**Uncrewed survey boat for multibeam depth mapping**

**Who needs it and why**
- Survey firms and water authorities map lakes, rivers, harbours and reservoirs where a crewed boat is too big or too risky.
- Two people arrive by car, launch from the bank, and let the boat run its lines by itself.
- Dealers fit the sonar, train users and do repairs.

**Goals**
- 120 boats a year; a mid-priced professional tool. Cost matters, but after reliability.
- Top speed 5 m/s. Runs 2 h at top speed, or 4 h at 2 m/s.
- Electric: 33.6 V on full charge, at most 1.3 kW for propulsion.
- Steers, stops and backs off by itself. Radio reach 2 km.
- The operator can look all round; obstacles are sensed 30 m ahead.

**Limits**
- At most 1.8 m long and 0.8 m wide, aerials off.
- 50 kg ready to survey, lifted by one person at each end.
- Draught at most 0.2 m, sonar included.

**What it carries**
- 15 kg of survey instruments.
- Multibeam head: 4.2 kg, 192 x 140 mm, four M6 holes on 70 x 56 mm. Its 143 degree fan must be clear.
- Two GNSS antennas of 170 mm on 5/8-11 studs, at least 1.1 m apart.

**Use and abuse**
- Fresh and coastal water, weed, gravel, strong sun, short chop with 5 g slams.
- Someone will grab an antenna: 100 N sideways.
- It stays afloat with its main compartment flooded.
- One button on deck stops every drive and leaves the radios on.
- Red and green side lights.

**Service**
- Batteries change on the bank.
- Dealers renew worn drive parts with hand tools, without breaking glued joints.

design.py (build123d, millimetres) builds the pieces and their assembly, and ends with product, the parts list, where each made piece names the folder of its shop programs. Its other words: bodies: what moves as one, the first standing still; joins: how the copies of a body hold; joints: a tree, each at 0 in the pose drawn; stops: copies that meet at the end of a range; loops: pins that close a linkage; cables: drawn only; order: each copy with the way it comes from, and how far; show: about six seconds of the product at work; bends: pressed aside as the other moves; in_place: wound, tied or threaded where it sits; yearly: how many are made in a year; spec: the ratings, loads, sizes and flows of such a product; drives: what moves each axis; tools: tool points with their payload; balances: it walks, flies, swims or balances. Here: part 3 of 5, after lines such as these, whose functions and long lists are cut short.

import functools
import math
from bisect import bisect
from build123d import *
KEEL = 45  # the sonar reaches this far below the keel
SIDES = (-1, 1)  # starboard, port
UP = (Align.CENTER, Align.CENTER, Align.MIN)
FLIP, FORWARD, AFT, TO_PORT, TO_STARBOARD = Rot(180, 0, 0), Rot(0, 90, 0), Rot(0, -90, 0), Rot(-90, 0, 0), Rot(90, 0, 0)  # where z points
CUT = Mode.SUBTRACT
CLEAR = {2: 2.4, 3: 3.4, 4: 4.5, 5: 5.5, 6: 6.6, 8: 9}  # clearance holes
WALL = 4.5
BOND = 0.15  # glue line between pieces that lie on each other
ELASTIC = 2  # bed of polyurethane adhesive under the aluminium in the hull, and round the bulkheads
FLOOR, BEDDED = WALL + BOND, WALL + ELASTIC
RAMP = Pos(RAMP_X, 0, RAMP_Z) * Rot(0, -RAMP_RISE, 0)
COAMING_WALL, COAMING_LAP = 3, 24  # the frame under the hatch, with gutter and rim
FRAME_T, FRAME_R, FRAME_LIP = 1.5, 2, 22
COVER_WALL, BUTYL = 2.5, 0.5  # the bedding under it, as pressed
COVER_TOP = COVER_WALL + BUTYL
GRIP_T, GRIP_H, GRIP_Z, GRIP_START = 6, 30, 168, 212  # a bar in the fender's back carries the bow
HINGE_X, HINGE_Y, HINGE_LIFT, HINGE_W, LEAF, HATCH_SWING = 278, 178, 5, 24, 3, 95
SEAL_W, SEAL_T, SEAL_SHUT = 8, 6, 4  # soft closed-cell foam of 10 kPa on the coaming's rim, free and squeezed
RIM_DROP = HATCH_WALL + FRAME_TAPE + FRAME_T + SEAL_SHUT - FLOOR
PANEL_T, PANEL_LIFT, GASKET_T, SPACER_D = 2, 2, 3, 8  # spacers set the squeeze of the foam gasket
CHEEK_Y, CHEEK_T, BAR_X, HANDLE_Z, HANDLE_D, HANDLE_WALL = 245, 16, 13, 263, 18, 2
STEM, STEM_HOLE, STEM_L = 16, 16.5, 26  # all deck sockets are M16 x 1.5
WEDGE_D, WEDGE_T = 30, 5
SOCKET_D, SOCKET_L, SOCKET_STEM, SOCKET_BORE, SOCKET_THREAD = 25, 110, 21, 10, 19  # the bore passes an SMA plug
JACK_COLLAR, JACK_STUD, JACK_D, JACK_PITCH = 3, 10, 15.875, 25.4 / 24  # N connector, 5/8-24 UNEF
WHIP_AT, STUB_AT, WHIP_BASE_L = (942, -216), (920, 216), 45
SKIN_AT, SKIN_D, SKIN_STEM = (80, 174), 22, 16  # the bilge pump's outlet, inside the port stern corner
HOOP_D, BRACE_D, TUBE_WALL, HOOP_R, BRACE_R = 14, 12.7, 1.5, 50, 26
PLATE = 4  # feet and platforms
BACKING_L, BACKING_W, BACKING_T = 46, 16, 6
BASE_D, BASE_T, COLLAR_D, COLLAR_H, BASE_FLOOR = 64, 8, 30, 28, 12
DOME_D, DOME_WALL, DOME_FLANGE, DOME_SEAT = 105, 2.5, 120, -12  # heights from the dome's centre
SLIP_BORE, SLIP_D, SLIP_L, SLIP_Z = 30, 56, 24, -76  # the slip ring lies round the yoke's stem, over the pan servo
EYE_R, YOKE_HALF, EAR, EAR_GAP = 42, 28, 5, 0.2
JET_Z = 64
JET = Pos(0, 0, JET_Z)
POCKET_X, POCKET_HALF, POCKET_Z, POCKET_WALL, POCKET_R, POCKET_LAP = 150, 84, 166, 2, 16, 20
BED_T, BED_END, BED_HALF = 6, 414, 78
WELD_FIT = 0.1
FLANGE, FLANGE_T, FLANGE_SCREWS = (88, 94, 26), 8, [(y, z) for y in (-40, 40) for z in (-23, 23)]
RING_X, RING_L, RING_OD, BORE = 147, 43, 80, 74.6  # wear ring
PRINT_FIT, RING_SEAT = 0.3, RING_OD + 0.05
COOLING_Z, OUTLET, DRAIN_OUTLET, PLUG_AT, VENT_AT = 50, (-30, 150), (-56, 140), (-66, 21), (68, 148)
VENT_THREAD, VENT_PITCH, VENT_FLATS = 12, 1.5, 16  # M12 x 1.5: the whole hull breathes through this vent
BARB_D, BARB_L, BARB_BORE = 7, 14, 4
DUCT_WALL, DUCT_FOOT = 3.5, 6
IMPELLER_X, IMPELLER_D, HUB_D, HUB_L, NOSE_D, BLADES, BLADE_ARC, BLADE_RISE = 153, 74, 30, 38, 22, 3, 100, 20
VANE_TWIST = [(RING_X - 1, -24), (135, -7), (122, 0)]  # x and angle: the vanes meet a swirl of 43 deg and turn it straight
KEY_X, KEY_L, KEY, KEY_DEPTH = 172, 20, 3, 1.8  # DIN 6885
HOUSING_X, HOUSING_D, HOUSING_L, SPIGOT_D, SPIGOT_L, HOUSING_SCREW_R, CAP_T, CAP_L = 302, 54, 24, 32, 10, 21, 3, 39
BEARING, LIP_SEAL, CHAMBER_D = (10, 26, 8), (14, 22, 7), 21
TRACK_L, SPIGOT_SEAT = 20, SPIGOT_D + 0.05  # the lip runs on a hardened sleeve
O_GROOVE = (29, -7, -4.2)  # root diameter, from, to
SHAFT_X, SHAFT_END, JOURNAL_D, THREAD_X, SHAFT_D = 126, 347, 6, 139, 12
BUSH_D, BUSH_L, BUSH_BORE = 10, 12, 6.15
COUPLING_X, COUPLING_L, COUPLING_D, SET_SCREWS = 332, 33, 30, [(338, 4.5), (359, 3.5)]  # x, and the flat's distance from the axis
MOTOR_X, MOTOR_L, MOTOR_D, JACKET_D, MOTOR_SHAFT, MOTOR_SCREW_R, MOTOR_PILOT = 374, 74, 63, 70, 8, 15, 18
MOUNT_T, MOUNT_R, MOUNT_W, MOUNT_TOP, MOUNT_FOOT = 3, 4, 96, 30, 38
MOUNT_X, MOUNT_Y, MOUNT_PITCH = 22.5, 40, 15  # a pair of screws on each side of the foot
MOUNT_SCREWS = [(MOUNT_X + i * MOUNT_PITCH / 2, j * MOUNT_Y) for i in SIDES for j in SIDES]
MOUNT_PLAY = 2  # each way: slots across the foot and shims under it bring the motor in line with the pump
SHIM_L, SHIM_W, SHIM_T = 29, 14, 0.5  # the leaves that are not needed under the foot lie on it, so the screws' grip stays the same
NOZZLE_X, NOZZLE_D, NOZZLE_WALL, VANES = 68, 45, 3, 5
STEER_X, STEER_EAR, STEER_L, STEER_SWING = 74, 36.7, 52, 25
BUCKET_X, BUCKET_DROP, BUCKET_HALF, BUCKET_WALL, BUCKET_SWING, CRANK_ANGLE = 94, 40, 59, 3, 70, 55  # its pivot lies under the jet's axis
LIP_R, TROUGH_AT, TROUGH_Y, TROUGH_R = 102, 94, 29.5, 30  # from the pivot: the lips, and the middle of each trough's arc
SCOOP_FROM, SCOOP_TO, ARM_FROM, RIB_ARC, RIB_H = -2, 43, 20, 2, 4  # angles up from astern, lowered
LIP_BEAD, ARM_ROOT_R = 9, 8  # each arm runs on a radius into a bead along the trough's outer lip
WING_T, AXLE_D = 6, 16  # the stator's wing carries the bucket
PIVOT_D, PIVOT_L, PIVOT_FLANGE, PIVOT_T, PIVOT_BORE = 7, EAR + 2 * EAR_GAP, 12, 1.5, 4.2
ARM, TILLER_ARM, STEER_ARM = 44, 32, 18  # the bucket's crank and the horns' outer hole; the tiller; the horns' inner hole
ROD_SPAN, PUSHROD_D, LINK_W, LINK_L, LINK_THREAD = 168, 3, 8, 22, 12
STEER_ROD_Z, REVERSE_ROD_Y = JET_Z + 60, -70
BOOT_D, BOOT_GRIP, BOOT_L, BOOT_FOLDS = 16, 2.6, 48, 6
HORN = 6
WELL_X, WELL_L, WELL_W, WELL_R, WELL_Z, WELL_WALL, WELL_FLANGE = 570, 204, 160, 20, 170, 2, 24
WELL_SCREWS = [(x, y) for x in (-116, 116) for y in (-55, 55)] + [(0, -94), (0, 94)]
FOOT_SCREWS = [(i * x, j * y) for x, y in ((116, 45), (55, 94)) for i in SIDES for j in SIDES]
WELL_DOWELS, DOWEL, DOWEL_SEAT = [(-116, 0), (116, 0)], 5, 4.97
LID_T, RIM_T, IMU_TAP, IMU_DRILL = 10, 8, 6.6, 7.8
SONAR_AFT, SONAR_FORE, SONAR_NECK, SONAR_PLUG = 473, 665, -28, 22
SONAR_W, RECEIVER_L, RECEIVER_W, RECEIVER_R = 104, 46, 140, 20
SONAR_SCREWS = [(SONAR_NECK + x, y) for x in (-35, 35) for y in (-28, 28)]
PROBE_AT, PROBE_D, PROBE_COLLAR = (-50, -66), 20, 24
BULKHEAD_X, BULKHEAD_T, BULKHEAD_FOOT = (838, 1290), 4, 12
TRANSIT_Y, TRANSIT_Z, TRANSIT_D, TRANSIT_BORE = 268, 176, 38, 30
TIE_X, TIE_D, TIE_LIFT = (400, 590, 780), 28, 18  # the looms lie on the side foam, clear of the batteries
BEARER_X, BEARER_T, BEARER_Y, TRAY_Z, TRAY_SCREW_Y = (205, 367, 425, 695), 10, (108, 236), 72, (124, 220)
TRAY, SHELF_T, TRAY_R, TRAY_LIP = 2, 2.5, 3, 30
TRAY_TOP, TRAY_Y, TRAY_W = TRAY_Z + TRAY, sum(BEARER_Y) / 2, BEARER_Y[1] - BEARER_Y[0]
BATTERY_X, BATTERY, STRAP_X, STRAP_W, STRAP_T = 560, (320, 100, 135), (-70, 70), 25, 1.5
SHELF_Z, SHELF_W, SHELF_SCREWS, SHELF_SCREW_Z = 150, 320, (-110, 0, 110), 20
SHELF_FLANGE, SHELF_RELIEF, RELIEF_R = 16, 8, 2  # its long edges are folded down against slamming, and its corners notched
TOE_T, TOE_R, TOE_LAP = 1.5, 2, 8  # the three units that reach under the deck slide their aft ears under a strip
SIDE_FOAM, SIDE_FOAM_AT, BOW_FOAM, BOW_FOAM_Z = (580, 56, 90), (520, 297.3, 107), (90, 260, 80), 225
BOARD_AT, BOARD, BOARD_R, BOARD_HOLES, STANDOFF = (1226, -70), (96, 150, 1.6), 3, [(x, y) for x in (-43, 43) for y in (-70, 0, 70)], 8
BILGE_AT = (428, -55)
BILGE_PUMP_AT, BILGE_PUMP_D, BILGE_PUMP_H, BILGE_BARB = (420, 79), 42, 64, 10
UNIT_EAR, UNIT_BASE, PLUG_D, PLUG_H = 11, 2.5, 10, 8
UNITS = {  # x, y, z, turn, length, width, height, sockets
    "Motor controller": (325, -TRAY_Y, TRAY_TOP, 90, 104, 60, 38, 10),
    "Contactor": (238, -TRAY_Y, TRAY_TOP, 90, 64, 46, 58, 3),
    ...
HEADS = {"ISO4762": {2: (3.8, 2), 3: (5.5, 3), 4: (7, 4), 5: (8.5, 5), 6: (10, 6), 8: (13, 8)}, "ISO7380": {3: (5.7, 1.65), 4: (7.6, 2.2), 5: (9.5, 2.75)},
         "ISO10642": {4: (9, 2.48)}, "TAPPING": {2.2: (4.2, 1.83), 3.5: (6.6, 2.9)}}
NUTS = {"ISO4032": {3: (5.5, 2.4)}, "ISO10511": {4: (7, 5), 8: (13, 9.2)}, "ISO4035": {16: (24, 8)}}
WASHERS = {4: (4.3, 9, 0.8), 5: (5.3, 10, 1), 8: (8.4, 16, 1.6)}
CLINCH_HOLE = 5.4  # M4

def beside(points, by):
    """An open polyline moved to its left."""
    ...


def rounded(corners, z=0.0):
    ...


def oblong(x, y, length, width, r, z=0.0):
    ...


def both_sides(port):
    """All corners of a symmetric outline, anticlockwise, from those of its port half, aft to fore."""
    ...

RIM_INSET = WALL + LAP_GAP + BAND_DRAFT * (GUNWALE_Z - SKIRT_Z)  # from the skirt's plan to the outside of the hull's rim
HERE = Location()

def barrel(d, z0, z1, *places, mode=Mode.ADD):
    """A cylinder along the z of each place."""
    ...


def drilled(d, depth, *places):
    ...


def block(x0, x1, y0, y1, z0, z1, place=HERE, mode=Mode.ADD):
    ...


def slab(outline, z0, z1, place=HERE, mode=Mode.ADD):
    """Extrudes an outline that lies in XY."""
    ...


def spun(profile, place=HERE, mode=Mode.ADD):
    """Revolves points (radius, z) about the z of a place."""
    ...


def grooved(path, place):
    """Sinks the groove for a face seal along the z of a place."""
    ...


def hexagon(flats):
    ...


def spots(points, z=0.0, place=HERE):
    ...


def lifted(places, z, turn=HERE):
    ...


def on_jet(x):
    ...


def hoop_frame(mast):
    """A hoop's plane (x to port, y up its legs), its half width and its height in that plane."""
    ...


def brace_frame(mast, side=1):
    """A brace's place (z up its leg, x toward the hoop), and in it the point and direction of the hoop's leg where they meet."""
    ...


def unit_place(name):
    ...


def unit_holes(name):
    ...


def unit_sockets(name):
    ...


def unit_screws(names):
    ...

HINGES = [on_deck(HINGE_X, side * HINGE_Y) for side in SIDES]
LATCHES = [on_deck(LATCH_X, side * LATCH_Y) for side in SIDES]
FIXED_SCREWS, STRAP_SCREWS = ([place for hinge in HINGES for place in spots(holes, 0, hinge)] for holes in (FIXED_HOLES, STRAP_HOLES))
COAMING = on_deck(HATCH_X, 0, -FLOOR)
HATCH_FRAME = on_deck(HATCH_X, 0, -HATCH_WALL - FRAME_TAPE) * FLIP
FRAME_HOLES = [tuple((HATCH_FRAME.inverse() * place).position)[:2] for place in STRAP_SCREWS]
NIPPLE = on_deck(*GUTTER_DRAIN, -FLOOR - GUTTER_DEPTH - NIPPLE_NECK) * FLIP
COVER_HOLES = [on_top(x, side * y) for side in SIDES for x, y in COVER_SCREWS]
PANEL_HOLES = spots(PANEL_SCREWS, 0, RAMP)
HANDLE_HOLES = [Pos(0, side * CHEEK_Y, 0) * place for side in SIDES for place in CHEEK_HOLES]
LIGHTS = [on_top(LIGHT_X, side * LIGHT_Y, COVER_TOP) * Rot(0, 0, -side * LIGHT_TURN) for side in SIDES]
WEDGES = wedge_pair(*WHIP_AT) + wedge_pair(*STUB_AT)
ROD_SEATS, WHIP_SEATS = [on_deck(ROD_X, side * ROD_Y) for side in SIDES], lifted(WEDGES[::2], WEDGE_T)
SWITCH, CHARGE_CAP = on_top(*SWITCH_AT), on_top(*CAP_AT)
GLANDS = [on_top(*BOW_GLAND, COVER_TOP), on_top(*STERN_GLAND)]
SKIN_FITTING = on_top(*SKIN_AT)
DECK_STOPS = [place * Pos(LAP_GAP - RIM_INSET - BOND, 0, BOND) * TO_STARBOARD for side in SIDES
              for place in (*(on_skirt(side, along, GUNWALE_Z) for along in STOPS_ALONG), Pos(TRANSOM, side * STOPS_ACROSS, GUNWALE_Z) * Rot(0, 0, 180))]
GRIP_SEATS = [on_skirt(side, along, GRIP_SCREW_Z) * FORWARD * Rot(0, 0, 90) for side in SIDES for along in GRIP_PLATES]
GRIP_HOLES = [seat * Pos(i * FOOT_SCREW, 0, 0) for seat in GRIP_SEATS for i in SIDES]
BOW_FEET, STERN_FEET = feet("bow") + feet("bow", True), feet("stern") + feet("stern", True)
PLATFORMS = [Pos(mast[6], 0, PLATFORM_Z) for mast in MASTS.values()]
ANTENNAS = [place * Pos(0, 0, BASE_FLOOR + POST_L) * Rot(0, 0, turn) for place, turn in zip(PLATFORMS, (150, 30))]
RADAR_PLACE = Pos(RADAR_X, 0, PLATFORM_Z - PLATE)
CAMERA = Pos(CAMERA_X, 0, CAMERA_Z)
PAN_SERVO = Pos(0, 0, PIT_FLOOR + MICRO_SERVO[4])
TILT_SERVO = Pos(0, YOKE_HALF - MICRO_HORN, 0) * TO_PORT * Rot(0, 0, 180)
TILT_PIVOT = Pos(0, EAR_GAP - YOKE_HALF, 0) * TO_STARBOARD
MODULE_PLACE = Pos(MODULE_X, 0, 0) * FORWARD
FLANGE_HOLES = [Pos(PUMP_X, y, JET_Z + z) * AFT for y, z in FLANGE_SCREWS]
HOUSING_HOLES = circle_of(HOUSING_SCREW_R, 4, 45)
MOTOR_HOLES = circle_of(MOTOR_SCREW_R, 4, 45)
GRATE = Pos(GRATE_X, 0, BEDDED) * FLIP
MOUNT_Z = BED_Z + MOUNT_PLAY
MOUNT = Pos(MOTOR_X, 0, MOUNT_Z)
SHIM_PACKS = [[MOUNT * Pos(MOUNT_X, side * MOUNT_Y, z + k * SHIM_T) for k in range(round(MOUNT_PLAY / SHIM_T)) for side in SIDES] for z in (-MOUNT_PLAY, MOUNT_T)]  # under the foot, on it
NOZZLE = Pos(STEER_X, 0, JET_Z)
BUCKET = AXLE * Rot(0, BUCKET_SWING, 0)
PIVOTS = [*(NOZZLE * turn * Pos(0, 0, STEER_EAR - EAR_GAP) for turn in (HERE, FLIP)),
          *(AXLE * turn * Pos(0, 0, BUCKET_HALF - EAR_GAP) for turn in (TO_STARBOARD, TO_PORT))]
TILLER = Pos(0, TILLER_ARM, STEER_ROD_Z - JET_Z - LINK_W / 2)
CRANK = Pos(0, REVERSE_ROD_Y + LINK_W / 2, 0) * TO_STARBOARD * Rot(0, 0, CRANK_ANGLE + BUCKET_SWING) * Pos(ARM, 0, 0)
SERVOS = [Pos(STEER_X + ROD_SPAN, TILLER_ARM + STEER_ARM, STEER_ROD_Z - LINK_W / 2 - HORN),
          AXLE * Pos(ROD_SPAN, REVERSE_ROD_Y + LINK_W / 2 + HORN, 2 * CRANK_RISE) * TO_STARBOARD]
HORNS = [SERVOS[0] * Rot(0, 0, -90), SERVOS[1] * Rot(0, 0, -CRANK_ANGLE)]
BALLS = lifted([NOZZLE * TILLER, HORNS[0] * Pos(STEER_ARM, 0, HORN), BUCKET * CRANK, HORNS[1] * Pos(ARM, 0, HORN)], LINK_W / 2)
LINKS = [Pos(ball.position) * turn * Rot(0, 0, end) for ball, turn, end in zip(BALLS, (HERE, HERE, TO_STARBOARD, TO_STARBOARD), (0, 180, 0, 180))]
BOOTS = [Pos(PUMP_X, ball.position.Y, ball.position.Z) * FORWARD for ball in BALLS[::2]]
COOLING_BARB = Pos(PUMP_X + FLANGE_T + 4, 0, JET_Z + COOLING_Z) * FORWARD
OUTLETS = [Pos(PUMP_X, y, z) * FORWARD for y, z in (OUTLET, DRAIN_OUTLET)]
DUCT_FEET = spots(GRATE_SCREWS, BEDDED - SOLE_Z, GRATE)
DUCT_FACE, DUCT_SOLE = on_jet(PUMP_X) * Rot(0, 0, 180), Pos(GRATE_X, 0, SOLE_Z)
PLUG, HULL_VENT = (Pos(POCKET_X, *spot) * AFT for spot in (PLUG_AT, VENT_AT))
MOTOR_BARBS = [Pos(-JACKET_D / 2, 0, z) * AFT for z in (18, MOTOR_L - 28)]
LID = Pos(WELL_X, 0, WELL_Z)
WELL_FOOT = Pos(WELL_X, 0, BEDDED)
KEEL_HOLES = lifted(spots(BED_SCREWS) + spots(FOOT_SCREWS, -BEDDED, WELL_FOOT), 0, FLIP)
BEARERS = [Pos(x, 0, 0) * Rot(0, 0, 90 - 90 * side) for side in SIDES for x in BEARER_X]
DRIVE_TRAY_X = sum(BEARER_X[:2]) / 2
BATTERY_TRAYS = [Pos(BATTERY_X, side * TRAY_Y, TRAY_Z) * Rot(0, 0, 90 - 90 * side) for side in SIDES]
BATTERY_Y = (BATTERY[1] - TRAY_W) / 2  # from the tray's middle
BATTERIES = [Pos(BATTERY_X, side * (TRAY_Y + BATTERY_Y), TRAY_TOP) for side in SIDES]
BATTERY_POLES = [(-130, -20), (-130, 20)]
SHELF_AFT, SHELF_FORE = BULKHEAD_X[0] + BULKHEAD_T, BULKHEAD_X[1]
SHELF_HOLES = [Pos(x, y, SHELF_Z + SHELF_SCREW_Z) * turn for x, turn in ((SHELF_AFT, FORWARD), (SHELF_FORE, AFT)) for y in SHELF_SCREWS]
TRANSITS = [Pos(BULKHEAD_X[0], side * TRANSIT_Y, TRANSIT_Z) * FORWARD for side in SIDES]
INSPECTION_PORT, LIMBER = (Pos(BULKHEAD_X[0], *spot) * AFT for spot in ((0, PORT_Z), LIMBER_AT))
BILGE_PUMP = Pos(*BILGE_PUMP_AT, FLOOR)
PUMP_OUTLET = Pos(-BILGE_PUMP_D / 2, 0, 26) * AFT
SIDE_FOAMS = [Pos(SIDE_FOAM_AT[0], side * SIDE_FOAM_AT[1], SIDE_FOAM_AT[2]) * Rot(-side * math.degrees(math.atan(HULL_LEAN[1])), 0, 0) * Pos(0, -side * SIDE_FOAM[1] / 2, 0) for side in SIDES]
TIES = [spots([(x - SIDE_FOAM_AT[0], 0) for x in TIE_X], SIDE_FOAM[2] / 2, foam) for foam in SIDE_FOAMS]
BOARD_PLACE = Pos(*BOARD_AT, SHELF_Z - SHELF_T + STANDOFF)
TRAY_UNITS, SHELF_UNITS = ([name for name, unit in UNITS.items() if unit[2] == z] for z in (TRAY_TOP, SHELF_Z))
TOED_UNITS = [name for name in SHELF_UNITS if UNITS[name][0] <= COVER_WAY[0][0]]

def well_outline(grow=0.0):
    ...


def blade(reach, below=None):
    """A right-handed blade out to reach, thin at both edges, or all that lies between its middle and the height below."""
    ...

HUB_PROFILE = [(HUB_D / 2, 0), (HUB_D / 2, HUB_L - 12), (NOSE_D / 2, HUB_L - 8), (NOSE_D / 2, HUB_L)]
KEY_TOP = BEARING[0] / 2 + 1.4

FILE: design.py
def make_impeller():
    with BuildPart() as impeller:
        spun([(0, 0), *HUB_PROFILE, (0, HUB_L)])
        with PolarLocations(0, BLADES):
            add(blade(IMPELLER_D / 2 + 1))
        barrel(IMPELLER_D, 0, HUB_L, mode=Mode.INTERSECT)
        drilled(BEARING[0] + 0.02, HUB_L, Pos(0, 0, HUB_L))
        block(0, KEY_TOP, -KEY / 2, KEY / 2, 0, HUB_L, mode=CUT)
    return impeller.part


BEARING_X = HOUSING_X + HOUSING_L - 2 * BEARING[2]
CLIP_X = HOUSING_X + HOUSING_L
SEAT_X, TRACK_X = IMPELLER_X + 0.5, BEARING_X - TRACK_L
# radius and x: tail journal, M8, impeller seat, body, seat of sleeve and bearings with the groove for an E-clip
SHAFT_PROFILE = [(JOURNAL_D / 2 - 0.6, SHAFT_X), (JOURNAL_D / 2, SHAFT_X + 0.6), (JOURNAL_D / 2, THREAD_X), (4, THREAD_X + 1), (4, SEAT_X - 2.5), (3.1, SEAT_X - 2.5), (3.1, SEAT_X),
                 (4.5, SEAT_X), (5, SEAT_X + 0.5), (5, IMPELLER_X + HUB_L), (SHAFT_D / 2, IMPELLER_X + HUB_L), (SHAFT_D / 2, TRACK_X), (5, TRACK_X),
                 (5, CLIP_X), (4, CLIP_X), (4, CLIP_X + 1.05), (5, CLIP_X + 1.05), (5, SHAFT_END - 0.6), (4.4, SHAFT_END)]


def key_outline():
    return oblong(0, 0, KEY_L, KEY, KEY / 2 - 0.01)


def make_shaft():
    flat_x, flat = SET_SCREWS[0]
    with BuildPart() as shaft:
        spun([(0, SHAFT_X), *SHAFT_PROFILE, (0, SHAFT_END)])
        slab(key_outline(), 5 - KEY_DEPTH, 7, Pos(0, 0, KEY_X) * AFT, CUT)
        block(-7, -flat, -6, 6, flat_x - 4, flat_x + 4, mode=CUT)
    return shaft.part


def make_seal_sleeve():
    """Its chamfer leads it into the lip, and its end is the bearings' shoulder."""
    bore, track = BEARING[0] / 2 + 0.015, LIP_SEAL[0] / 2
    with BuildPart() as sleeve:
        spun([(bore, 0), (track, 0), (track, TRACK_L - 1.5), (track - 0.5, TRACK_L), (bore, TRACK_L)])
    return sleeve.part


def make_key():
    with BuildPart() as key:
        slab(key_outline(), 0, KEY)
    return key.part


HOUSING_PROFILE = [(SPIGOT_D / 2 - 0.6, -SPIGOT_L), (SPIGOT_D / 2, 1.2 - SPIGOT_L), (SPIGOT_D / 2, O_GROOVE[1]), (O_GROOVE[0] / 2, O_GROOVE[1]), (O_GROOVE[0] / 2, O_GROOVE[2]),
                   (SPIGOT_D / 2, O_GROOVE[2]), (SPIGOT_D / 2, 0), (HOUSING_D / 2, 0), (HOUSING_D / 2, HOUSING_L)]
BEARING_BORE = [(BEARING[1] / 2 + 0.5, HOUSING_L), (BEARING[1] / 2, HOUSING_L - 0.5), (BEARING[1] / 2, BEARING_X - HOUSING_X), (CHAMBER_D / 2, BEARING_X - HOUSING_X), (CHAMBER_D / 2, 0), (8, 0)]
SEAL_BORE = [(LIP_SEAL[1] / 2 + 0.4, -SPIGOT_L), (LIP_SEAL[1] / 2, 0.8 - SPIGOT_L), (LIP_SEAL[1] / 2, LIP_SEAL[2] - SPIGOT_L), (8, LIP_SEAL[2] - SPIGOT_L)]
WEEP = Pos(HOUSING_D / 2, 0, 4) * FORWARD


def make_bearing_housing():
    with BuildPart() as housing:
        spun([*HOUSING_PROFILE, *BEARING_BORE, *reversed(SEAL_BORE)])
        drilled(CLEAR[4], HOUSING_L, *spots(HOUSING_HOLES, HOUSING_L))
        drilled(3, (HOUSING_D - CHAMBER_D) / 2 + 2, WEEP)  # lets out what passes the seal
    return housing.part


CAP_BORE = [(HOUSING_D / 2 - 1.5, CAP_L), (HOUSING_D / 2 - 2, CAP_L - 0.5), (HOUSING_D / 2 - 2, CAP_T), (CHAMBER_D / 2, CAP_T), (CHAMBER_D / 2, 0)]
KEY_HOLES = [Pos(-HOUSING_D / 2, 0, x - CLIP_X) * AFT for x, _ in SET_SCREWS]


def make_bearing_cap():
    """Its floor holds the bearings in, and its wall guards the coupling."""
    with BuildPart() as cap:
        spun([(HOUSING_D / 2, 0), (HOUSING_D / 2, CAP_L), *CAP_BORE])
        drilled(CLEAR[4], CAP_T, *spots(HOUSING_HOLES, CAP_T))
        drilled(6, 4, *KEY_HOLES)  # for the coupling's set screws
    return cap.part


def make_sleeve(inside, outside, length):
    with BuildPart() as sleeve:
        Cylinder(outside / 2, length, align=UP)
        drilled(inside, length, Pos(0, 0, length))
    return sleeve.part


BUSH_PROFILE = [(BUSH_D / 2 - 0.4, 0), (BUSH_D / 2 + 0.04, 0.8), (BUSH_D / 2 + 0.04, BUSH_L)]
PIVOT_PROFILE = [(PIVOT_D / 2 - 0.3, 0), (PIVOT_D / 2, 0.3), (PIVOT_D / 2, PIVOT_L), (PIVOT_FLANGE / 2, PIVOT_L), (PIVOT_FLANGE / 2, PIVOT_L + PIVOT_T)]


def make_tail_bush():
    with BuildPart() as bush:
        spun([(BUSH_BORE / 2, 0), *BUSH_PROFILE, (BUSH_BORE / 2, BUSH_L)])
    return bush.part


def make_pivot_bush():
    with BuildPart() as bush:
        spun([(PIVOT_BORE / 2, 0), *PIVOT_PROFILE, (PIVOT_BORE / 2, PIVOT_L + PIVOT_T)])
    return bush.part


def make_stator():
    """Vanes, tail cone and fixed nozzle in one; its origin lies on the jet's axis. It centres the wear ring on the tail bush."""
    face, outlet, pivots = POCKET_X - FLANGE_T, NOZZLE_D / 2, [JET.inverse() * place for place in PIVOTS]
    vane = Solid.make_loft([FORWARD * Rot(0, 0, twist) * Wire.make_polygon([(r, y, x) for r, y in ((10, -1.5), (39, -1.5), (39, 1.5), (10, 1.5))])
                            for x, twist in VANE_TWIST])
    with BuildPart() as stator:
        spun([(0, NOZZLE_X), (outlet + NOZZLE_WALL, NOZZLE_X), (outlet + NOZZLE_WALL, 78), (BORE / 2 + DUCT_WALL, 120), (BORE / 2 + DUCT_WALL, face), (0, face)], FORWARD)
        slab(oblong(0, 0, *FLANGE), face, POCKET_X, FORWARD)
        barrel(12, -24, 0, *pivots[:2])
        barrel(AXLE_D, EAR_GAP - BUCKET_HALF, 0, *pivots[2:])
        slab(rounded(both_sides([(BUCKET_X, BUCKET_HALF - 3, 1), (BUCKET_X + AXLE_D, BUCKET_HALF - 3, 12), (face + 2, 22, 1)])), -WING_T / 2, WING_T / 2, Pos(0, 0, -BUCKET_DROP))
        block(BUCKET_X - 6, 120, -8, 8, -BUCKET_DROP, -outlet)  # web between wing and cone
        slab(oblong(-COOLING_Z + 4, 0, 22, 14, 6.5), face - 4, POCKET_X, FORWARD)
        spun([(0, NOZZLE_X), (outlet, NOZZLE_X), (outlet, 79), (BORE / 2, 121), (BORE / 2, RING_X), (RING_SEAT / 2, RING_X), (RING_SEAT / 2, POCKET_X), (0, POCKET_X)], FORWARD, CUT)
        spun([(0, 100), (4, 100), (12, 116), (HUB_D / 2, 130), (HUB_D / 2, IMPELLER_X - 1.5), (0, IMPELLER_X - 1.5)], FORWARD)
        add([Rot(36 + 360 * k / VANES, 0, 0) * vane for k in range(VANES)])
        spun([(0, 99), (2, 99), (2, SHAFT_X - 3), (3.5, SHAFT_X - 3), (3.5, SHAFT_X), (BUSH_D / 2, SHAFT_X), (BUSH_D / 2, SHAFT_X + BUSH_L), (9.5, SHAFT_X + BUSH_L), (9.5, IMPELLER_X), (0, IMPELLER_X)], FORWARD, CUT)
        barrel(BARB_BORE, BORE / 2 - 1, COOLING_Z + 1, Pos(face + 1, 0, 0), mode=CUT)  # tap for the cooling water
        barrel(BARB_BORE - 0.4, face, POCKET_X, FORWARD * Pos(-COOLING_Z, 0, 0), mode=CUT)
        drilled(CLEAR[4], FLANGE_T, *[Pos(face, y, z) * AFT for y, z in FLANGE_SCREWS])
        drilled(5, 11, *pivots)
    return stator.part


def make_steering_nozzle():
    top = STEER_EAR + EAR
    with BuildPart() as nozzle:
        spun([(0, -8), (36, -8), (35.5, -16), (27, -32), (27, -STEER_L), (0, -STEER_L)], FORWARD)
        block(-22, -8, -9, 9, -top, top)
        spun([(0, -7), (33, -7), (32.5, -15), (24, -31), (24, -STEER_L), (0, -STEER_L)], FORWARD, CUT)
        ear = rounded([(-20, -9, 1), (9, -9, 8.5), (9, 9, 8.5), (-20, 9, 1)])
        slab(ear, STEER_EAR, top)
        slab(ear, -top, -STEER_EAR)
        slab(rounded([(-22, -9, 2), (-8, -9, 2), (-8, 6, 4), (8, 14, 6), (7, TILLER_ARM + 7, 6), (-7, TILLER_ARM + 7, 6), (-22, 9, 6)]), STEER_EAR, top + 6)  # tiller
        barrel(11, top - TILLER.position.Z, 0, TILLER)
        drilled(4, 6.5, TILLER)
        barrel(PIVOT_D + PRINT_FIT, -top, top, mode=CUT)
    return nozzle.part

def make_reverse_bucket():
    """Built lowered, about its pivot. Twin troughs part the jet to both sides, and turn all of it ahead, 15 deg outward and, as the jet
    passes over the pivot, some 27 deg down under the hull. They are swept about the pivot, so the water presses through that at any angle."""
    back = TROUGH_AT + TROUGH_R + BUCKET_WALL + RIB_H
    ribs = [(angle, RIB_ARC) for angle in (SCOOP_FROM, (SCOOP_FROM + SCOOP_TO - RIB_ARC) / 2, SCOOP_TO - RIB_ARC)]
    arm = [(0, -10), *(Vector(-LIP_R - LIP_BEAD / 2, 0).rotate(Axis.Z, -angle) for angle in (ARM_FROM, SCOOP_TO - RIB_ARC / 2)), (7, 7)]
    roots = [Vector(-LIP_R, side * (BUCKET_HALF + EAR / 2)).rotate(Axis.Y, ARM_FROM) for side in SIDES]
    with BuildPart() as bucket:
        for start, arc in ((SCOOP_FROM, SCOOP_TO - SCOOP_FROM), *ribs):
            with BuildSketch(Plane(Rot(0, start, 0))):
                if arc == RIB_ARC:
                    add(Face(oblong(-TROUGH_AT, 0, 2 * (back - TROUGH_AT), 2 * (BUCKET_HALF + EAR), TROUGH_R + BUCKET_WALL)))
                with Locations(*[(-LIP_R - LIP_BEAD / 2, side * BUCKET_HALF) for side in SIDES]):
                    Rectangle(LIP_BEAD, 2 * EAR)
                with Locations(*[(-TROUGH_AT, side * TROUGH_Y) for side in SIDES]):
                    Circle(TROUGH_R + BUCKET_WALL)
                    Circle(TROUGH_R, mode=CUT)
                with Locations((-LIP_R, 0)):
                    Rectangle(back, 4 * BUCKET_HALF, align=(Align.MAX, Align.CENTER), mode=Mode.INTERSECT)
            revolve(axis=Axis.Y, revolution_arc=arc)
        for z in (-BUCKET_HALF - EAR, BUCKET_HALF):  # the arms take hold above where the water leaves
            slab(Wire.make_polygon(arm), z, z + EAR, TO_STARBOARD)
            barrel(22, z, z + EAR, TO_STARBOARD)
        fillet([bucket.edges().filter_by(Axis.Y).sort_by_distance(root)[0] for root in roots], ARM_ROOT_R)
        inner = -REVERSE_ROD_Y - LINK_W / 2 - BUCKET_HALF
        slab(oblong(-ARM / 2 + 4, 0, ARM + 9, 18, 8), -inner, EAR - inner, CRANK)
        barrel(10, -inner + 1, 0, CRANK)
        drilled(4, inner, CRANK)
        barrel(PIVOT_D + PRINT_FIT, -70, 70, TO_PORT, mode=CUT)
    return bucket.part


HORN_HOLES = spots([(STEER_ARM, 0), (ARM, 0)], HORN)


def make_servo_horn():
    with BuildPart() as horn:
        barrel(5, -3, HORN)
        slab(rounded([(-6.5, -6.5, 6), (ARM + 4, -4, 3.5), (ARM + 4, 4, 3.5), (-6.5, 6.5, 6)]), 2, HORN)
        drilled(3, HORN, *HORN_HOLES)
    return horn.part


def make_link_eye():
    with BuildPart() as eye:
        barrel(11, -2.5, 2.5)
        barrel(6.5, 4.8, LINK_L, FORWARD)
        Sphere(3.55, mode=CUT)
        drilled(PUSHROD_D, LINK_THREAD, FORWARD * Pos(0, 0, LINK_L))
    return eye.part


def make_link_ball():
    with BuildPart() as ball:
        Sphere(3.5)
        barrel(4.6, -LINK_W / 2, LINK_W / 2)
        drilled(3.1, LINK_W, Pos(0, 0, LINK_W / 2))
    return ball.part


PUSHROD_L = ROD_SPAN - 2 * (LINK_L - LINK_THREAD + 2)


def make_pushrod():
    with BuildPart() as rod:
        Cylinder(PUSHROD_D / 2, PUSHROD_L, align=UP)  # M3 at both ends
    return rod.part


def make_boot():
    """Its groove snaps into the pump plate, which squeezes neck and lips."""
    r, nip = BOOT_D / 2, 0.3
    folds = [(r + 1 - 3 * (k % 2), 4 + (BOOT_L - 11) * k / (2 * BOOT_FOLDS - 1)) for k in range(2 * BOOT_FOLDS)]
    with BuildPart() as boot:
        spun([(r - 1.5, -BED_T - 2), (r, -BED_T - 2), (r + 1.5, nip - BED_T), (r + nip, nip - BED_T), (r + nip, -nip), (r + 1.5, -nip), (r + 1.5, 2), *folds, (r - 2, BOOT_L - 1), (r - 3, BOOT_L),
              (BOOT_GRIP / 2, BOOT_L), (BOOT_GRIP / 2, BOOT_L - 5), *((x - 1.2, z) for x, z in reversed(folds)), (r - 1.5, 1)])
    return boot.part


def make_hull_vent():
    with BuildPart() as vent:
        barrel(VENT_THREAD, -BED_T, 0)
        slab(hexagon(VENT_FLATS), 0, 6)
    return vent.part


def make_drain_plug():
    with BuildPart() as plug:
        barrel(8, -BED_T, 0)
        barrel(16, 0, 3)
        block(-7, 7, -2, 2, 3, 11)
    return plug.part


def make_coupling():
    with BuildPart() as coupling:
        Cylinder(COUPLING_D / 2, COUPLING_L, align=UP)
        for z in (11, COUPLING_L - 12):
            spun([(COUPLING_D / 2 - 1, z), (COUPLING_D / 2, z), (COUPLING_D / 2, z + 1), (COUPLING_D / 2 - 1, z + 1)], mode=CUT)
        drilled(BEARING[0] + 0.02, 16, FLIP)
        drilled(MOTOR_SHAFT + 0.02, 14, Pos(0, 0, COUPLING_L))
        drilled(4, COUPLING_D / 2, *[Pos(-COUPLING_D / 2, 0, x - COUPLING_X) * AFT for x, _ in SET_SCREWS])
    return coupling.part


def make_motor_stator():
    with BuildPart() as stator:
        spun([(4.1, -2), (MOTOR_PILOT / 2 - 0.1, -2), (MOTOR_PILOT / 2 - 0.1, 0), (MOTOR_D / 2, 0), (MOTOR_D / 2, 8), (JACKET_D / 2, 10), (JACKET_D / 2, MOTOR_L - 20), (MOTOR_D / 2, MOTOR_L - 18),
              (MOTOR_D / 2, MOTOR_L), (0, MOTOR_L), (0, MOTOR_L - 4), (4.1, MOTOR_L - 4), (4.1, MOTOR_L - 12), (18.5, MOTOR_L - 12), (18.5, 12), (4.1, 12)])
        block(-MOTOR_D / 2 - 8, -16, -21, 21, MOTOR_L - 15, MOTOR_L - 1)  # terminal block
        barrel(BARB_D, -2, 12, *MOTOR_BARBS)
        drilled(4, 8, *lifted(spots(MOTOR_HOLES), 0, FLIP))
    return stator.part


def make_motor_rotor():
    flat_x, flat = SET_SCREWS[1]
    with BuildPart() as rotor:
        barrel(MOTOR_SHAFT, -21, MOTOR_L - 5)
        barrel(36, 12.2, MOTOR_L - 12.2)
        block(-5, -flat, -5, 5, -21, flat_x + 5 - MOTOR_X, mode=CUT)
    return rotor.part


def folded(points, thickness, radius, width, place=HERE):
    """Bent sheet: a line of points (x, z) along its outer face, with the inside on the left, drawn out along y."""
    inner = beside(points, thickness)
    corners = [(*p, radius + thickness if 0 < k < len(points) - 1 else 0) for k, p in enumerate(points)]
    corners += [(*p, radius if 0 < k < len(points) - 1 else 0) for k, p in enumerate(inner)][::-1]
    face = Face(Wire.make_polygon([(x, y) for x, y, _ in corners]))
    for x, y, r in corners:
        face = face.fillet_2d(r, [face.vertices().sort_by_distance((x, y, 0))[0]]) if r else face
    extrude(place * (Plane.XZ * face), width / 2, both=True)


def mount_face():
    """The upright of the motor mount, as seen along the jet: x down from the axis."""
    low = JET_Z - MOUNT_Z + 5
    return rounded([(low, -MOUNT_W / 2, 0.1), (low, MOUNT_W / 2, 0.1), (15, MOUNT_W / 2, 10), (-MOUNT_TOP, 24, 16), (-MOUNT_TOP, -24, 16), (15, -MOUNT_W / 2, 10)])


def mount_slots():
    with BuildSketch() as slots, Locations(*MOUNT_SCREWS):
        SlotCenterToCenter(2 * MOUNT_PLAY, CLEAR[4], rotation=90)
    return slots.wires()


def make_motor_mount():
    axis = MOUNT.inverse() * on_jet(MOTOR_X)
    with BuildPart() as mount:
        folded([(-MOUNT_T, JET_Z - MOUNT_Z + MOUNT_TOP), (-MOUNT_T, 0), (MOUNT_FOOT, 0)], MOUNT_T, MOUNT_R, MOUNT_W)
        slab(mount_face(), -10, MOUNT_FOOT, axis, Mode.INTERSECT)
        drilled(MOTOR_PILOT, MOUNT_T, axis)
        drilled(CLEAR[4], MOUNT_T, *spots(MOTOR_HOLES, 0, axis))
        for outline in mount_slots():
            slab(outline, 0, MOUNT_T, mode=CUT)
    return mount.part


def make_motor_shim():
    with BuildPart() as shim:
        slab(oblong(0, 0, SHIM_L, SHIM_W, 2), 0, SHIM_T)
        drilled(CLEAR[4], SHIM_T, *spots([(side * MOUNT_PITCH / 2, 0) for side in SIDES], SHIM_T))
    return shim.part


# ==== Sonar

WELL_H = WELL_Z - BEDDED - 1


def make_well_wall():
    with BuildPart() as wall:
        slab(well_outline(WELL_WALL), 0, WELL_H)
        slab(well_outline(), 0, WELL_H, mode=CUT)
    return wall.part


def make_well_flange(thickness, rim=False):
    """The well's foot, or its rim."""
    with BuildPart() as flange:
        slab(well_outline(WELL_FLANGE), 0, thickness)
        slab(well_outline(WELL_WALL + WELD_FIT), 0, thickness, mode=CUT)
        if rim:
            drilled(6, thickness, *spots(WELL_SCREWS, thickness))  # M6
            drilled(DOWEL_SEAT, thickness, *spots(WELL_DOWELS, thickness))
        else:
            drilled(CLINCH_HOLE, thickness, *spots(FOOT_SCREWS, thickness))
    return flange.part


def make_well_bedding():
    """The adhesive under the well's foot, as cured."""
    with BuildPart() as bedding:
        slab(well_outline(WELL_FLANGE), -ELASTIC, 0)
        slab(well_outline(), -ELASTIC, 0, mode=CUT)
        drilled(SPACER_D, ELASTIC, *spots(FOOT_SCREWS))
    return bedding.part


def well_seal():
    """Inside the plate's screws and dowels."""
    return well_outline(6.5)


def neck_seal():
    """Outside the sonar's plug and screws."""
    return oblong(SONAR_NECK, 0, 84, 70, 8)


IMU_HOLES = [LID.inverse() * place for place in lifted(unit_screws(["Inertial unit"]), -UNIT_BASE)]


def make_sonar_plate():
    with BuildPart() as plate:
        slab(well_outline(WELL_FLANGE), 0, LID_T)
        drilled(CLEAR[6], LID_T, *spots(WELL_SCREWS + SONAR_SCREWS, LID_T))
        drilled(DOWEL + 0.05, LID_T, *spots(WELL_DOWELS, LID_T))
        drilled(SONAR_PLUG + 1, LID_T, Pos(SONAR_NECK, 0, LID_T))
        drilled(STEM_HOLE, LID_T, Pos(*PROBE_AT, LID_T))
        drilled(4, IMU_TAP, *IMU_HOLES)  # M4, blind over the water
        drilled(3.3, IMU_DRILL, *IMU_HOLES)
        for path in (well_seal(), neck_seal()):
            grooved(path, HERE)
    return plate.part


def make_sonar_head():
    """It hangs by its neck; the projector lies fore and aft, and the receiver across, on an arc and with rounded shoulders."""
    aft, fore, keel = SONAR_AFT - WELL_X, SONAR_FORE - WELL_X, -WELL_Z
    step, half = fore - RECEIVER_L, RECEIVER_W / 2
    arc = (half ** 2 + KEEL ** 2) / (2 * KEEL)
    with BuildPart() as sonar:
        slab(rounded(both_sides([(step, half, 6), (fore, half, RECEIVER_R)])), keel - KEEL, keel + 20)
        barrel(2 * arc, step, fore, Pos(0, 0, keel - KEEL + arc) * FORWARD, mode=Mode.INTERSECT)
        block(-6, 6, -half, half, -6, 6, Pos(step, 0, keel - KEEL) * Rot(0, 45, 0), CUT)
        slab(oblong(SONAR_NECK, 0, 92, 78, 10), -16, 0)
        barrel(64, keel + 60, -16, Pos(SONAR_NECK, 0, 0))
        barrel(SONAR_PLUG, 0, LID_T + 14, Pos(SONAR_NECK, 0, 0))
        slab(oblong((aft + fore) / 2, 0, fore - aft, SONAR_W, 12), keel - 4, keel + 64)
        slab(oblong(aft + 54, 0, 108, 60, 4), keel - 42, keel)
        slab(oblong(step - 17, 0, 35, 64, 2), keel - 42, keel)
        slab(oblong(step + 1, keel - 18, 7, 16, 3), -half, half, TO_STARBOARD, CUT)
        for side in SIDES:
            block(aft + 43, aft + 50, side * 28, side * 34, keel - KEEL, keel)  # a T-shaped guard
            block(aft + 31, aft + 61, side * 28, side * 34, keel - 9, keel)
            block(aft + 69, aft + 90, side * 24, side * 31, keel - 20, keel - 4, mode=CUT)
        drilled(6, 14, *spots(SONAR_SCREWS))
    return sonar.part


def make_sound_speed_probe():
    tip = -WELL_Z - 36
    with BuildPart() as probe:
        spun([(0, tip), (PROBE_D / 2, tip), (PROBE_D / 2, -4), (PROBE_COLLAR / 2, -4), (PROBE_COLLAR / 2, 0), (STEM / 2, 0), (STEM / 2, LID_T + 14), (0, LID_T + 14)])
        block(-12, 12, -6, 6, tip + 5, tip + 30, mode=CUT)  # the sound path
    return probe.part


# ==== Inside

DRIVE_TRAY_STUDS = [Pos(-DRIVE_TRAY_X, TRAY_Y, -TRAY_Z - UNIT_BASE) * place for place in unit_screws(TRAY_UNITS[:3])]
SHELF_NUTS = lifted(unit_screws(SHELF_UNITS), -SHELF_Z - UNIT_BASE)
SHELF_X, SHELF_LIP_W, SHELF_FLANGE_L = (SHELF_AFT + SHELF_FORE) / 2, SHELF_W - 2 * SHELF_RELIEF, SHELF_FORE - SHELF_AFT - 2 * SHELF_RELIEF
SHELF_CORNERS = [(SHELF_X + i * SHELF_FLANGE_L / 2, j * SHELF_LIP_W / 2) for i in SIDES for j in SIDES]


def make_drive_tray():
    with BuildPart() as tray:
        slab(oblong(0, 0, BEARER_X[1] - BEARER_X[0] + 20, TRAY_W, 6), 0, TRAY)
        drilled(4, TRAY, *spots([(x - DRIVE_TRAY_X, y - TRAY_Y) for x in BEARER_X[:2] for y in TRAY_SCREW_Y], TRAY))
        drilled(4, TRAY, *DRIVE_TRAY_STUDS)
    return tray.part


TRAY_L = BATTERY[0] + 2 * (TRAY + TRAY_R)


def battery_tray_openings():
    edge = BATTERY_Y + BATTERY[1] / 2
    return [*(oblong(x, edge + 2, STRAP_W + 3, 4, 1) for x in STRAP_X), *(oblong(x, BATTERY_Y, 84, 64, 10) for x in (-56, 56))]


BATTERY_TRAY_HOLES = [(x - BATTERY_X, y - TRAY_Y) for x in BEARER_X[2:] for y in TRAY_SCREW_Y]


def make_battery_tray():
    with BuildPart() as tray:
        folded([(-TRAY_L / 2, TRAY_LIP), (-TRAY_L / 2, 0), (TRAY_L / 2, 0), (TRAY_L / 2, TRAY_LIP)], TRAY, TRAY_R, TRAY_W)
        for outline in battery_tray_openings():
            slab(outline, 0, TRAY, mode=CUT)
        drilled(4, TRAY, *spots(BATTERY_TRAY_HOLES, TRAY))
    return tray.part


def make_battery():
    length, width, tall = BATTERY
    with BuildPart() as battery:
        slab(oblong(-tall / 2, 0, tall, width, 6), -length / 2, length / 2, FORWARD)
        for x in BEARER_X[2:]:  # channels between its feet
            block(x - BATTERY_X - 8, x - BATTERY_X + 8, -width, width, 0, 4, mode=CUT)
        barrel(16, 0, PLUG_H, *spots(BATTERY_POLES, tall))
        block(-45, 45, -9, 9, tall, tall + 20)  # handle
        block(-38, 38, -9, 9, tall, tall + 15, mode=CUT)
    return battery.part


def make_strap():
    """Round a battery and its tray; its origin lies under the battery."""
    half, top = BATTERY[1] / 2, BATTERY[2]
    with BuildPart() as strap:
        for grow, mode in ((STRAP_T, Mode.ADD), (0, CUT)):
            loop = rounded([(-top - grow, -half - grow, 6 + grow), (TRAY + grow, -half - grow, 0.1 + grow), (TRAY + grow, half + grow, 0.1 + grow), (-top - grow, half + grow, 6 + grow)])
            slab(loop, -STRAP_W / 2, STRAP_W / 2, FORWARD, mode)
        slab(oblong(0, 0, STRAP_W + 7, 40, 3), top + 1, top + 12)  # cam buckle
    return strap.part


def shelf_windows():
    return [unit_place(name) * Pos(0, 0, -SHELF_Z) * oblong(0, 0, UNITS[name][4] - 16, UNITS[name][5] - 22, 8) for name in SHELF_UNITS] + [oblong(*BOARD_AT, 64, 120, 8)]


def make_shelf():
    """Its origin lies above the boat's, in the shelf's top face."""
    down = Pos(0, 0, -SHELF_Z)
    with BuildPart() as shelf:
        folded([(SHELF_AFT, TRAY_LIP), (SHELF_AFT, -SHELF_T), (SHELF_FORE, -SHELF_T), (SHELF_FORE, TRAY_LIP)], SHELF_T, TRAY_R, SHELF_LIP_W)
        folded([(SHELF_W / 2, -SHELF_FLANGE), (SHELF_W / 2, 0), (-SHELF_W / 2, 0), (-SHELF_W / 2, -SHELF_FLANGE)], SHELF_T, TRAY_R, SHELF_FLANGE_L, Pos(SHELF_X, 0) * Rot(0, 0, 90))
        fillet([shelf.edges().filter_by(Axis.Z).sort_by_distance((x, y, -SHELF_T / 2))[0] for x, y in SHELF_CORNERS], RELIEF_R)
        for outline in shelf_windows():
            slab(outline, -SHELF_T, 0, mode=CUT)
        drilled(CLINCH_HOLE, SHELF_T, *SHELF_NUTS)
        drilled(4.2, SHELF_T, *spots(BOARD_HOLES, 0, Pos(*BOARD_AT, 0)))
        drilled(CLEAR[4], SHELF_T, *[down * place for place in lifted(SHELF_HOLES, SHELF_T)])
    return shelf.part


TOE_AFT, TOE_W = SHELF_AFT + SHELF_T, SHELF_W - 10
TOE_FORE = UNITS[TOED_UNITS[0]][0] - UNITS[TOED_UNITS[0]][4] / 2 - UNIT_EAR + TOE_LAP


def make_toe_strip():
    """It shares the shelf's origin, and its aft screws."""
    with BuildPart() as strip:
        folded([(TOE_AFT, TRAY_LIP), (TOE_AFT, UNIT_BASE), (TOE_FORE, UNIT_BASE)], TOE_T, TOE_R, TOE_W)
        drilled(CLEAR[4], TOE_T, *[Pos(TOE_AFT + TOE_T, y, SHELF_SCREW_Z) * FORWARD for y in SHELF_SCREWS])
    return strip.part


def make_unit(name):
    """A bought box on a base with ears, its keyed sockets on top."""
    length, width, tall = UNITS[name][4:7]
    with BuildPart() as unit:
        slab(oblong(0, 0, length + 2 * UNIT_EAR, width, 4), 0, UNIT_BASE)
        slab(oblong(0, 0, length, width, 20 if name == "Contactor" else 5), UNIT_BASE, tall)
        barrel(PLUG_D, 0, PLUG_H, *spots(unit_sockets(name), tall))
        if name.endswith(("computer", "converter")):  # cooling fins
            for y in range(12, width // 2 - 2, 6):
                for side in SIDES:
                    block(4 - length / 2, length / 2 - 4, side * y, side * (y + 2), tall, tall + 6)
        drilled(CLEAR[4], UNIT_BASE, *spots(unit_holes(name), UNIT_BASE))
    return unit.part


def make_power_board():
    length, width, thickness = BOARD
    with BuildPart() as board:
        slab(oblong(0, 0, length, width, BOARD_R), 0, thickness)
        drilled(3.2, thickness, *spots(BOARD_HOLES, thickness))
    return board.part


def make_transit():
    hole, lip = TRANSIT_D / 2, TRANSIT_D / 2 + 3
    with BuildPart() as grommet:
        spun([(TRANSIT_BORE / 2, -3), (lip - 2, -3), (lip - 1, 0), (hole, 0), (hole, BULKHEAD_T), (lip, BULKHEAD_T), (lip, BULKHEAD_T + 3), (TRANSIT_BORE / 2, BULKHEAD_T + 3)])
    return grommet.part


def make_loom_tie():
    with BuildPart() as tie:
        block(-14, 14, -14, 14, 0, 3)
        barrel(TIE_D + 3, -6, 6, Pos(0, 0, TIE_LIFT) * FORWARD)
        barrel(TIE_D, -6, 6, Pos(0, 0, TIE_LIFT) * FORWARD, mode=CUT)
    return tie.part


def make_bilge_sensor():
    with BuildPart() as sensor:
        slab(oblong(0, 0, 20, 34, 4), 0, 14)
    return sensor.part


def make_bilge_pump():
    r = BILGE_PUMP_D / 2
    with BuildPart() as pump:
        spun([(0, 0), (r, 0), (r, 36), (r - 3, 39), (r - 3, BILGE_PUMP_H - 3), (r - 6, BILGE_PUMP_H), (0, BILGE_PUMP_H)])
        for k in range(8):  # strainer
            block(r - 3, r, -3, 3, 1.5, 12, Rot(0, 0, 45 * k), CUT)
        barrel(BILGE_BARB, -2, BARB_L, PUMP_OUTLET)
    return pump.part


# ==== Standard parts

@functools.cache
def make_standard(name):
    """A part by its catalogue name."""
    kind, size = name.split()
    d, length = ([float(v) for v in size.lstrip("M").split("x")] + [0])[:2]
    with BuildPart() as part:
        if kind in HEADS:
            head, tall = HEADS[kind][d]
            top = {"ISO4762": [(d / 2, 0), (head / 2, 0), (head / 2, tall), (0, tall)], "ISO10642": [(d / 2, -tall), (head / 2 - 0.02, 0), (0, 0)]}
            crown = top.get(kind, [(d / 2, 0), (head / 2, 0), (head / 2, 0.2 * tall), (0.4 * head, 0.65 * tall), (0.25 * head, tall), (0, tall)])
            spun([(0, -length), (d / 2, -length), *crown])
            slab(hexagon(0.3 * head), -0.55 * tall, 0, Pos(0, 0, crown[-1][1]), CUT)
        elif kind in NUTS:
            flats, tall = NUTS[kind][d]
            slab(hexagon(flats), 0, tall)
            drilled(d, tall, Pos(0, 0, tall))
        elif kind in ("ISO7089", "NYLON"):
            inside, outside, tall = WASHERS[d]
            spun([(inside / 2, 0), (outside / 2, 0), (outside / 2, tall), (inside / 2, tall)])
        elif kind in ("INSERT", "STANDOFF"):
            r, z = ((d + 1) / 2, -length) if kind == "INSERT" else (2.1, length)
            spun([(d / 2, 0), (r, 0), (r, z), (d / 2, z)])
        elif kind == "CLINCH":
            spun([(d / 2, -0.9), (CLINCH_HOLE / 2, -0.9), (CLINCH_HOLE / 2, 0), (d - 0.05, 0), (d - 0.05, 2), (d / 2, 2)])
        elif kind == "ORING":
            Torus((d + length) / 2, length / 2)
        elif kind == "DIN6799":
            spun([(d / 2, 0), (d, 0), (d, 1), (d / 2, 1)])
            block(0, d, -0.44 * d, 0.44 * d, 0, 1, mode=CUT)
        else:
            barrel(d, *((0, length) if kind in ("ISO2338", "STUD") else (-length, 0)))
    return part.part


# ==== Where each copy lies, in the boat's frame

ON_SECTION = Plane.YZ.location
DUCT_INSERTS = [*FLANGE_HOLES, *spots(HOUSING_HOLES, 0, on_jet(HOUSING_X)), *DUCT_FEET]
BOARD_POSTS = spots(BOARD_HOLES, 0, BOARD_PLACE)
ALL_PIVOTS = [*PIVOTS, CAMERA * TILT_PIVOT]
MICRO_SERVOS = [CAMERA * PAN_SERVO, CAMERA * TILT_SERVO]
HANDLE = [Pos(0, side * CHEEK_Y + CHEEK_T / 2, 0) * TO_STARBOARD for side in SIDES]

PLACES = {
    "Hatch frame": [HATCH_FRAME],
    "Frame tape": [HATCH_FRAME],
    "Deck stop": DECK_STOPS,
    "Hatch seal": lifted([COAMING], -RIM_DROP - (SEAL_T - SEAL_SHUT) / 2),  # drawn free, with half of its squeeze in each face
    "Cover bedding": [HERE],
    "Stern panel": [RAMP * Pos(0, 0, PANEL_LIFT)],
    "Panel gasket": [RAMP],
    "Panel spacer": PANEL_HOLES,
    "Aft bulkhead": [Pos(BULKHEAD_X[0], 0, 0) * ON_SECTION],
    "Fore bulkhead": [Pos(BULKHEAD_X[1], 0, 0) * ON_SECTION],
    "Aft bulkhead bond": [Pos(BULKHEAD_X[0], 0, 0) * ON_SECTION],
    "Fore bulkhead bond": [Pos(BULKHEAD_X[1], 0, 0) * ON_SECTION],
    "Inspection ring": [INSPECTION_PORT],
    "Inspection lid": [INSPECTION_PORT],
    "Limber valve": [LIMBER],
    "Bearer": [place * Pos(-BEARER_T / 2, 0, 0) * ON_SECTION for place in BEARERS],
    "Side foam": SIDE_FOAMS,
    "Bow foam": [Pos(BULKHEAD_X[1] + BULKHEAD_T + BOW_FOAM[0] / 2, 0, BOW_FOAM_Z)],
    "Hinge leaf": HINGES,
    "Hinge strap": HINGES,
    "Latch base": LATCHES,
    "Latch lever": LATCHES,
    "Gutter nipple": [NIPPLE],
    "Handle cheek": HANDLE,
    "Handle bar": [Pos(BAR_X, 0, HANDLE_Z) * TO_PORT],
    "Bar plug": [Pos(BAR_X, 0, HANDLE_Z) * turn * Pos(0, 0, CHEEK_Y + CHEEK_T / 2) for turn in (TO_STARBOARD, TO_PORT)],
    "Starboard lens": LIGHTS[:1],
    "Port lens": LIGHTS[1:],
    "LED module": lifted(LIGHTS, 2),
    "Wedge": WEDGES,
    "Antenna socket": ROD_SEATS,
    "Antenna jack": lifted(ROD_SEATS, SOCKET_L),
    "Rod antenna": lifted(ROD_SEATS, SOCKET_L + JACK_COLLAR),
    "Skin fitting": lifted([SKIN_FITTING], 2 * BOND),
    "Whip base": WHIP_SEATS[:1],
    "Whip": lifted(WHIP_SEATS[:1], WHIP_BASE_L),
    "Stub antenna": WHIP_SEATS[1:],
    "Stop switch": [SWITCH],
    "Charge socket": [CHARGE_CAP],
    "Cable gland": GLANDS,
    "Bow hoop": [hoop_frame("bow")[0].location],
    "Stern hoop": [hoop_frame("stern")[0].location],
    "Bow brace": [brace_frame("bow", side)[0] for side in SIDES],
    "Stern brace": [brace_frame("stern", side)[0] for side in SIDES],
    "Bow hoop foot": BOW_FEET[:2],
    "Bow brace foot": BOW_FEET[2:],
    "Stern foot": STERN_FEET,
    "Backing plate": lifted(BOW_FEET, -COVER_TOP - WALL - 0.42, FLIP) + lifted(GRIP_SEATS, -RIM_INSET - WALL - 0.4, FLIP),
    "Stern doubler": lifted(ROD_SEATS[:1], -FLOOR, FLIP) + lifted(ROD_SEATS[1:], -FLOOR - BACKING_T),
    "Bow platform": lifted(PLATFORMS[:1], -PLATE),
    "Stern platform": lifted(PLATFORMS[1:], -PLATE),
    "Side plate": [Pos(0, -hoop_frame("stern")[1] - HOOP_D / 2, 0) * TO_STARBOARD],
    "Post base": PLATFORMS,
    "Antenna post": lifted(PLATFORMS, BASE_FLOOR),
    "GNSS antenna": ANTENNAS,
    "Radar": [RADAR_PLACE],
    "Camera base": [CAMERA],
    "Dome": [CAMERA],
    "Dome ring": [CAMERA * Pos(0, 0, DOME_SEAT + DOME_WALL)],
    "Camera yoke": [CAMERA],
    "Slip ring stator": [CAMERA * Pos(0, 0, SLIP_Z)],
    "Slip ring rotor": [CAMERA * Pos(0, 0, SLIP_Z)],
    "Camera ball": [CAMERA],
    "Camera module": [CAMERA * MODULE_PLACE],
    "Micro servo case": MICRO_SERVOS,
    "Micro servo horn": MICRO_SERVOS,
    "Pump plate": [Pos(POCKET_X, 0, 0) * ON_SECTION],
    "Pump bed": [Pos(0, 0, BEDDED)],
    "Bond spacer": lifted(KEEL_HOLES, -BEDDED),
    "Hose nipple": OUTLETS,
    "Hose clip": lifted([COOLING_BARB, *OUTLETS, *(on_jet(MOTOR_X) * barb for barb in MOTOR_BARBS), NIPPLE], 3.5),
    "Flange O-ring": [DUCT_FACE],
    "Duct bedding": [DUCT_SOLE],
    "Intake grate": [GRATE],
    "Wear ring": [on_jet(RING_X)],
    "Impeller": [on_jet(IMPELLER_X) * Rot(0, 0, 180)],
    "Shaft": [on_jet(0)],
    "Key": [Pos(KEY_X, 0, JET_Z + BEARING[0] / 2 - KEY_DEPTH)],
    "Bearing housing": [on_jet(HOUSING_X)],
    "Bearing cap": [on_jet(CLIP_X)],
    "Bearing inner ring": [on_jet(BEARING_X + k * BEARING[2]) for k in range(2)],
    "Bearing outer ring": [on_jet(BEARING_X + k * BEARING[2]) for k in range(2)],
    "Lip seal": [on_jet(HOUSING_X - SPIGOT_L)],
    "Seal sleeve": [on_jet(TRACK_X)],
    "Tail bush": [on_jet(SHAFT_X)],
    "Stator": [JET],
    "Steering nozzle": [NOZZLE],
    "Reverse bucket": [BUCKET],
    "Pivot bush": ALL_PIVOTS,
    "Servo case": SERVOS,
    "Servo horn": HORNS,
    "Link eye": LINKS,
    "Link ball": BALLS,
    "Pushrod": [Pos(ball.position) * FORWARD * Pos(0, 0, (ROD_SPAN - PUSHROD_L) / 2) for ball in BALLS[::2]],
    "Boot": BOOTS,
    "Drain plug": [PLUG],
    "Hull vent": [HULL_VENT],
    "Coupling": [on_jet(COUPLING_X)],
    "Motor stator": [on_jet(MOTOR_X)],
    "Motor rotor": [on_jet(MOTOR_X)],

    "Motor mount": [MOUNT],
    "Motor shim": SHIM_PACKS[0] + SHIM_PACKS[1],
    "Well wall": [WELL_FOOT],
    "Well foot": [WELL_FOOT],
    "Well bedding": [WELL_FOOT],
    "Well rim": [Pos(WELL_X, 0, WELL_Z - RIM_T)],
    "Well O-ring": [LID],
    "Neck O-ring": [LID],
    "Sonar plate": [LID],
    "Sonar head": [LID],
    "Sound speed probe": [LID * Pos(*PROBE_AT, 0)],
    "Drive tray": [Pos(DRIVE_TRAY_X, side * TRAY_Y, TRAY_Z) for side in SIDES],
    "Battery tray": BATTERY_TRAYS,
    "Battery": BATTERIES,
    "Strap": [battery * Pos(x, 0, 0) for battery in BATTERIES for x in STRAP_X],
    "Shelf": [Pos(0, 0, SHELF_Z)],
    "Toe strip": [Pos(0, 0, SHELF_Z)],
    "Power board": [BOARD_PLACE],
    "Cable transit": TRANSITS,
    "Loom tie": TIES[0] + TIES[1],
    "Bilge sensor": [Pos(*BILGE_AT, FLOOR)],
    "Bilge pump": [BILGE_PUMP],
    "Bilge hose clip": [BILGE_PUMP * PUMP_OUTLET * Pos(0, 0, 4), SKIN_FITTING * Pos(0, 0, -SKIN_STEM - 9)],
    **{name: [unit_place(name)] for name in UNITS},
}

# Each screw in metal without a lock nut gets medium threadlocker, of a plastic-safe kind where it passes through ASA or polycarbonate.
# The keel screws are set in the wet polyurethane instead, which seals and locks them.
STANDARD = {  # stainless, but for inserts, O-rings and sealing washers
    "Shell insert": ("INSERT M4x4", COVER_HOLES + PANEL_HOLES),
    "Cover washer": ("NYLON M4", lifted(COVER_HOLES, COVER_TOP)),
    "Cover screw": ("ISO7380 M4x8", lifted(COVER_HOLES, COVER_TOP + WASHERS[4][2])),
    "Panel washer": ("NYLON M4", lifted(PANEL_HOLES, PANEL_LIFT + PANEL_T)),
    "Panel screw": ("ISO7380 M4x10", lifted(PANEL_HOLES, PANEL_LIFT + PANEL_T + WASHERS[4][2])),
    "Hinge screw": ("ISO10642 M4x18", lifted(FIXED_SCREWS, LEAF)),
    "Strap screw": ("ISO10642 M4x16", lifted(STRAP_SCREWS, LEAF)),
    "Hinge washer": ("ISO7089 M4", lifted(FIXED_SCREWS, -FLOOR - COAMING_WALL, FLIP)),
    "Hinge nut": ("ISO10511 M4", lifted(FIXED_SCREWS, -FLOOR - COAMING_WALL - WASHERS[4][2], FLIP)),
    "Strap nut": ("ISO10511 M4", spots(FRAME_HOLES, FRAME_T, HATCH_FRAME)),
    "Latch washer": ("ISO7089 M8", lifted(LATCHES, -FLOOR - COAMING_WALL, FLIP)),
    "Latch nut": ("ISO10511 M8", lifted(LATCHES, -FLOOR - COAMING_WALL - WASHERS[8][2], FLIP)),
    "Handle washer": ("ISO7089 M5", lifted(HANDLE_HOLES, WALL)),
    "Handle screw": ("ISO4762 M5x16", lifted(HANDLE_HOLES, WALL + WASHERS[5][2])),
    "Grip screw": ("ISO7380 M5x25", lifted(GRIP_HOLES, GRIP_T - BOND)),
    "Keel screw": ("ISO10642 M4x12", KEEL_HOLES),
    "Foot nut": ("CLINCH M4", spots(FOOT_SCREWS, WELL_WALL, WELL_FOOT)),
    "Bar set screw": ("ISO4026 M5x6", [Pos(BAR_X, side * CHEEK_Y, HANDLE_Z + HANDLE_D / 2 + 6) for side in SIDES]),
    "Socket nut": ("ISO4035 M16x1.5", lifted(WEDGES[1::2], WEDGE_T) + lifted([SWITCH, CHARGE_CAP], -WALL - 0.1, FLIP) + lifted(GLANDS[1:], -WALL, FLIP)
                   + lifted(ROD_SEATS, -FLOOR - BACKING_T, FLIP) + lifted([SKIN_FITTING], -WALL - 0.2, FLIP)),
    "Gland nut": ("ISO4035 M16x1.5", lifted(GLANDS[:1], -COVER_WALL - 0.15, FLIP)),
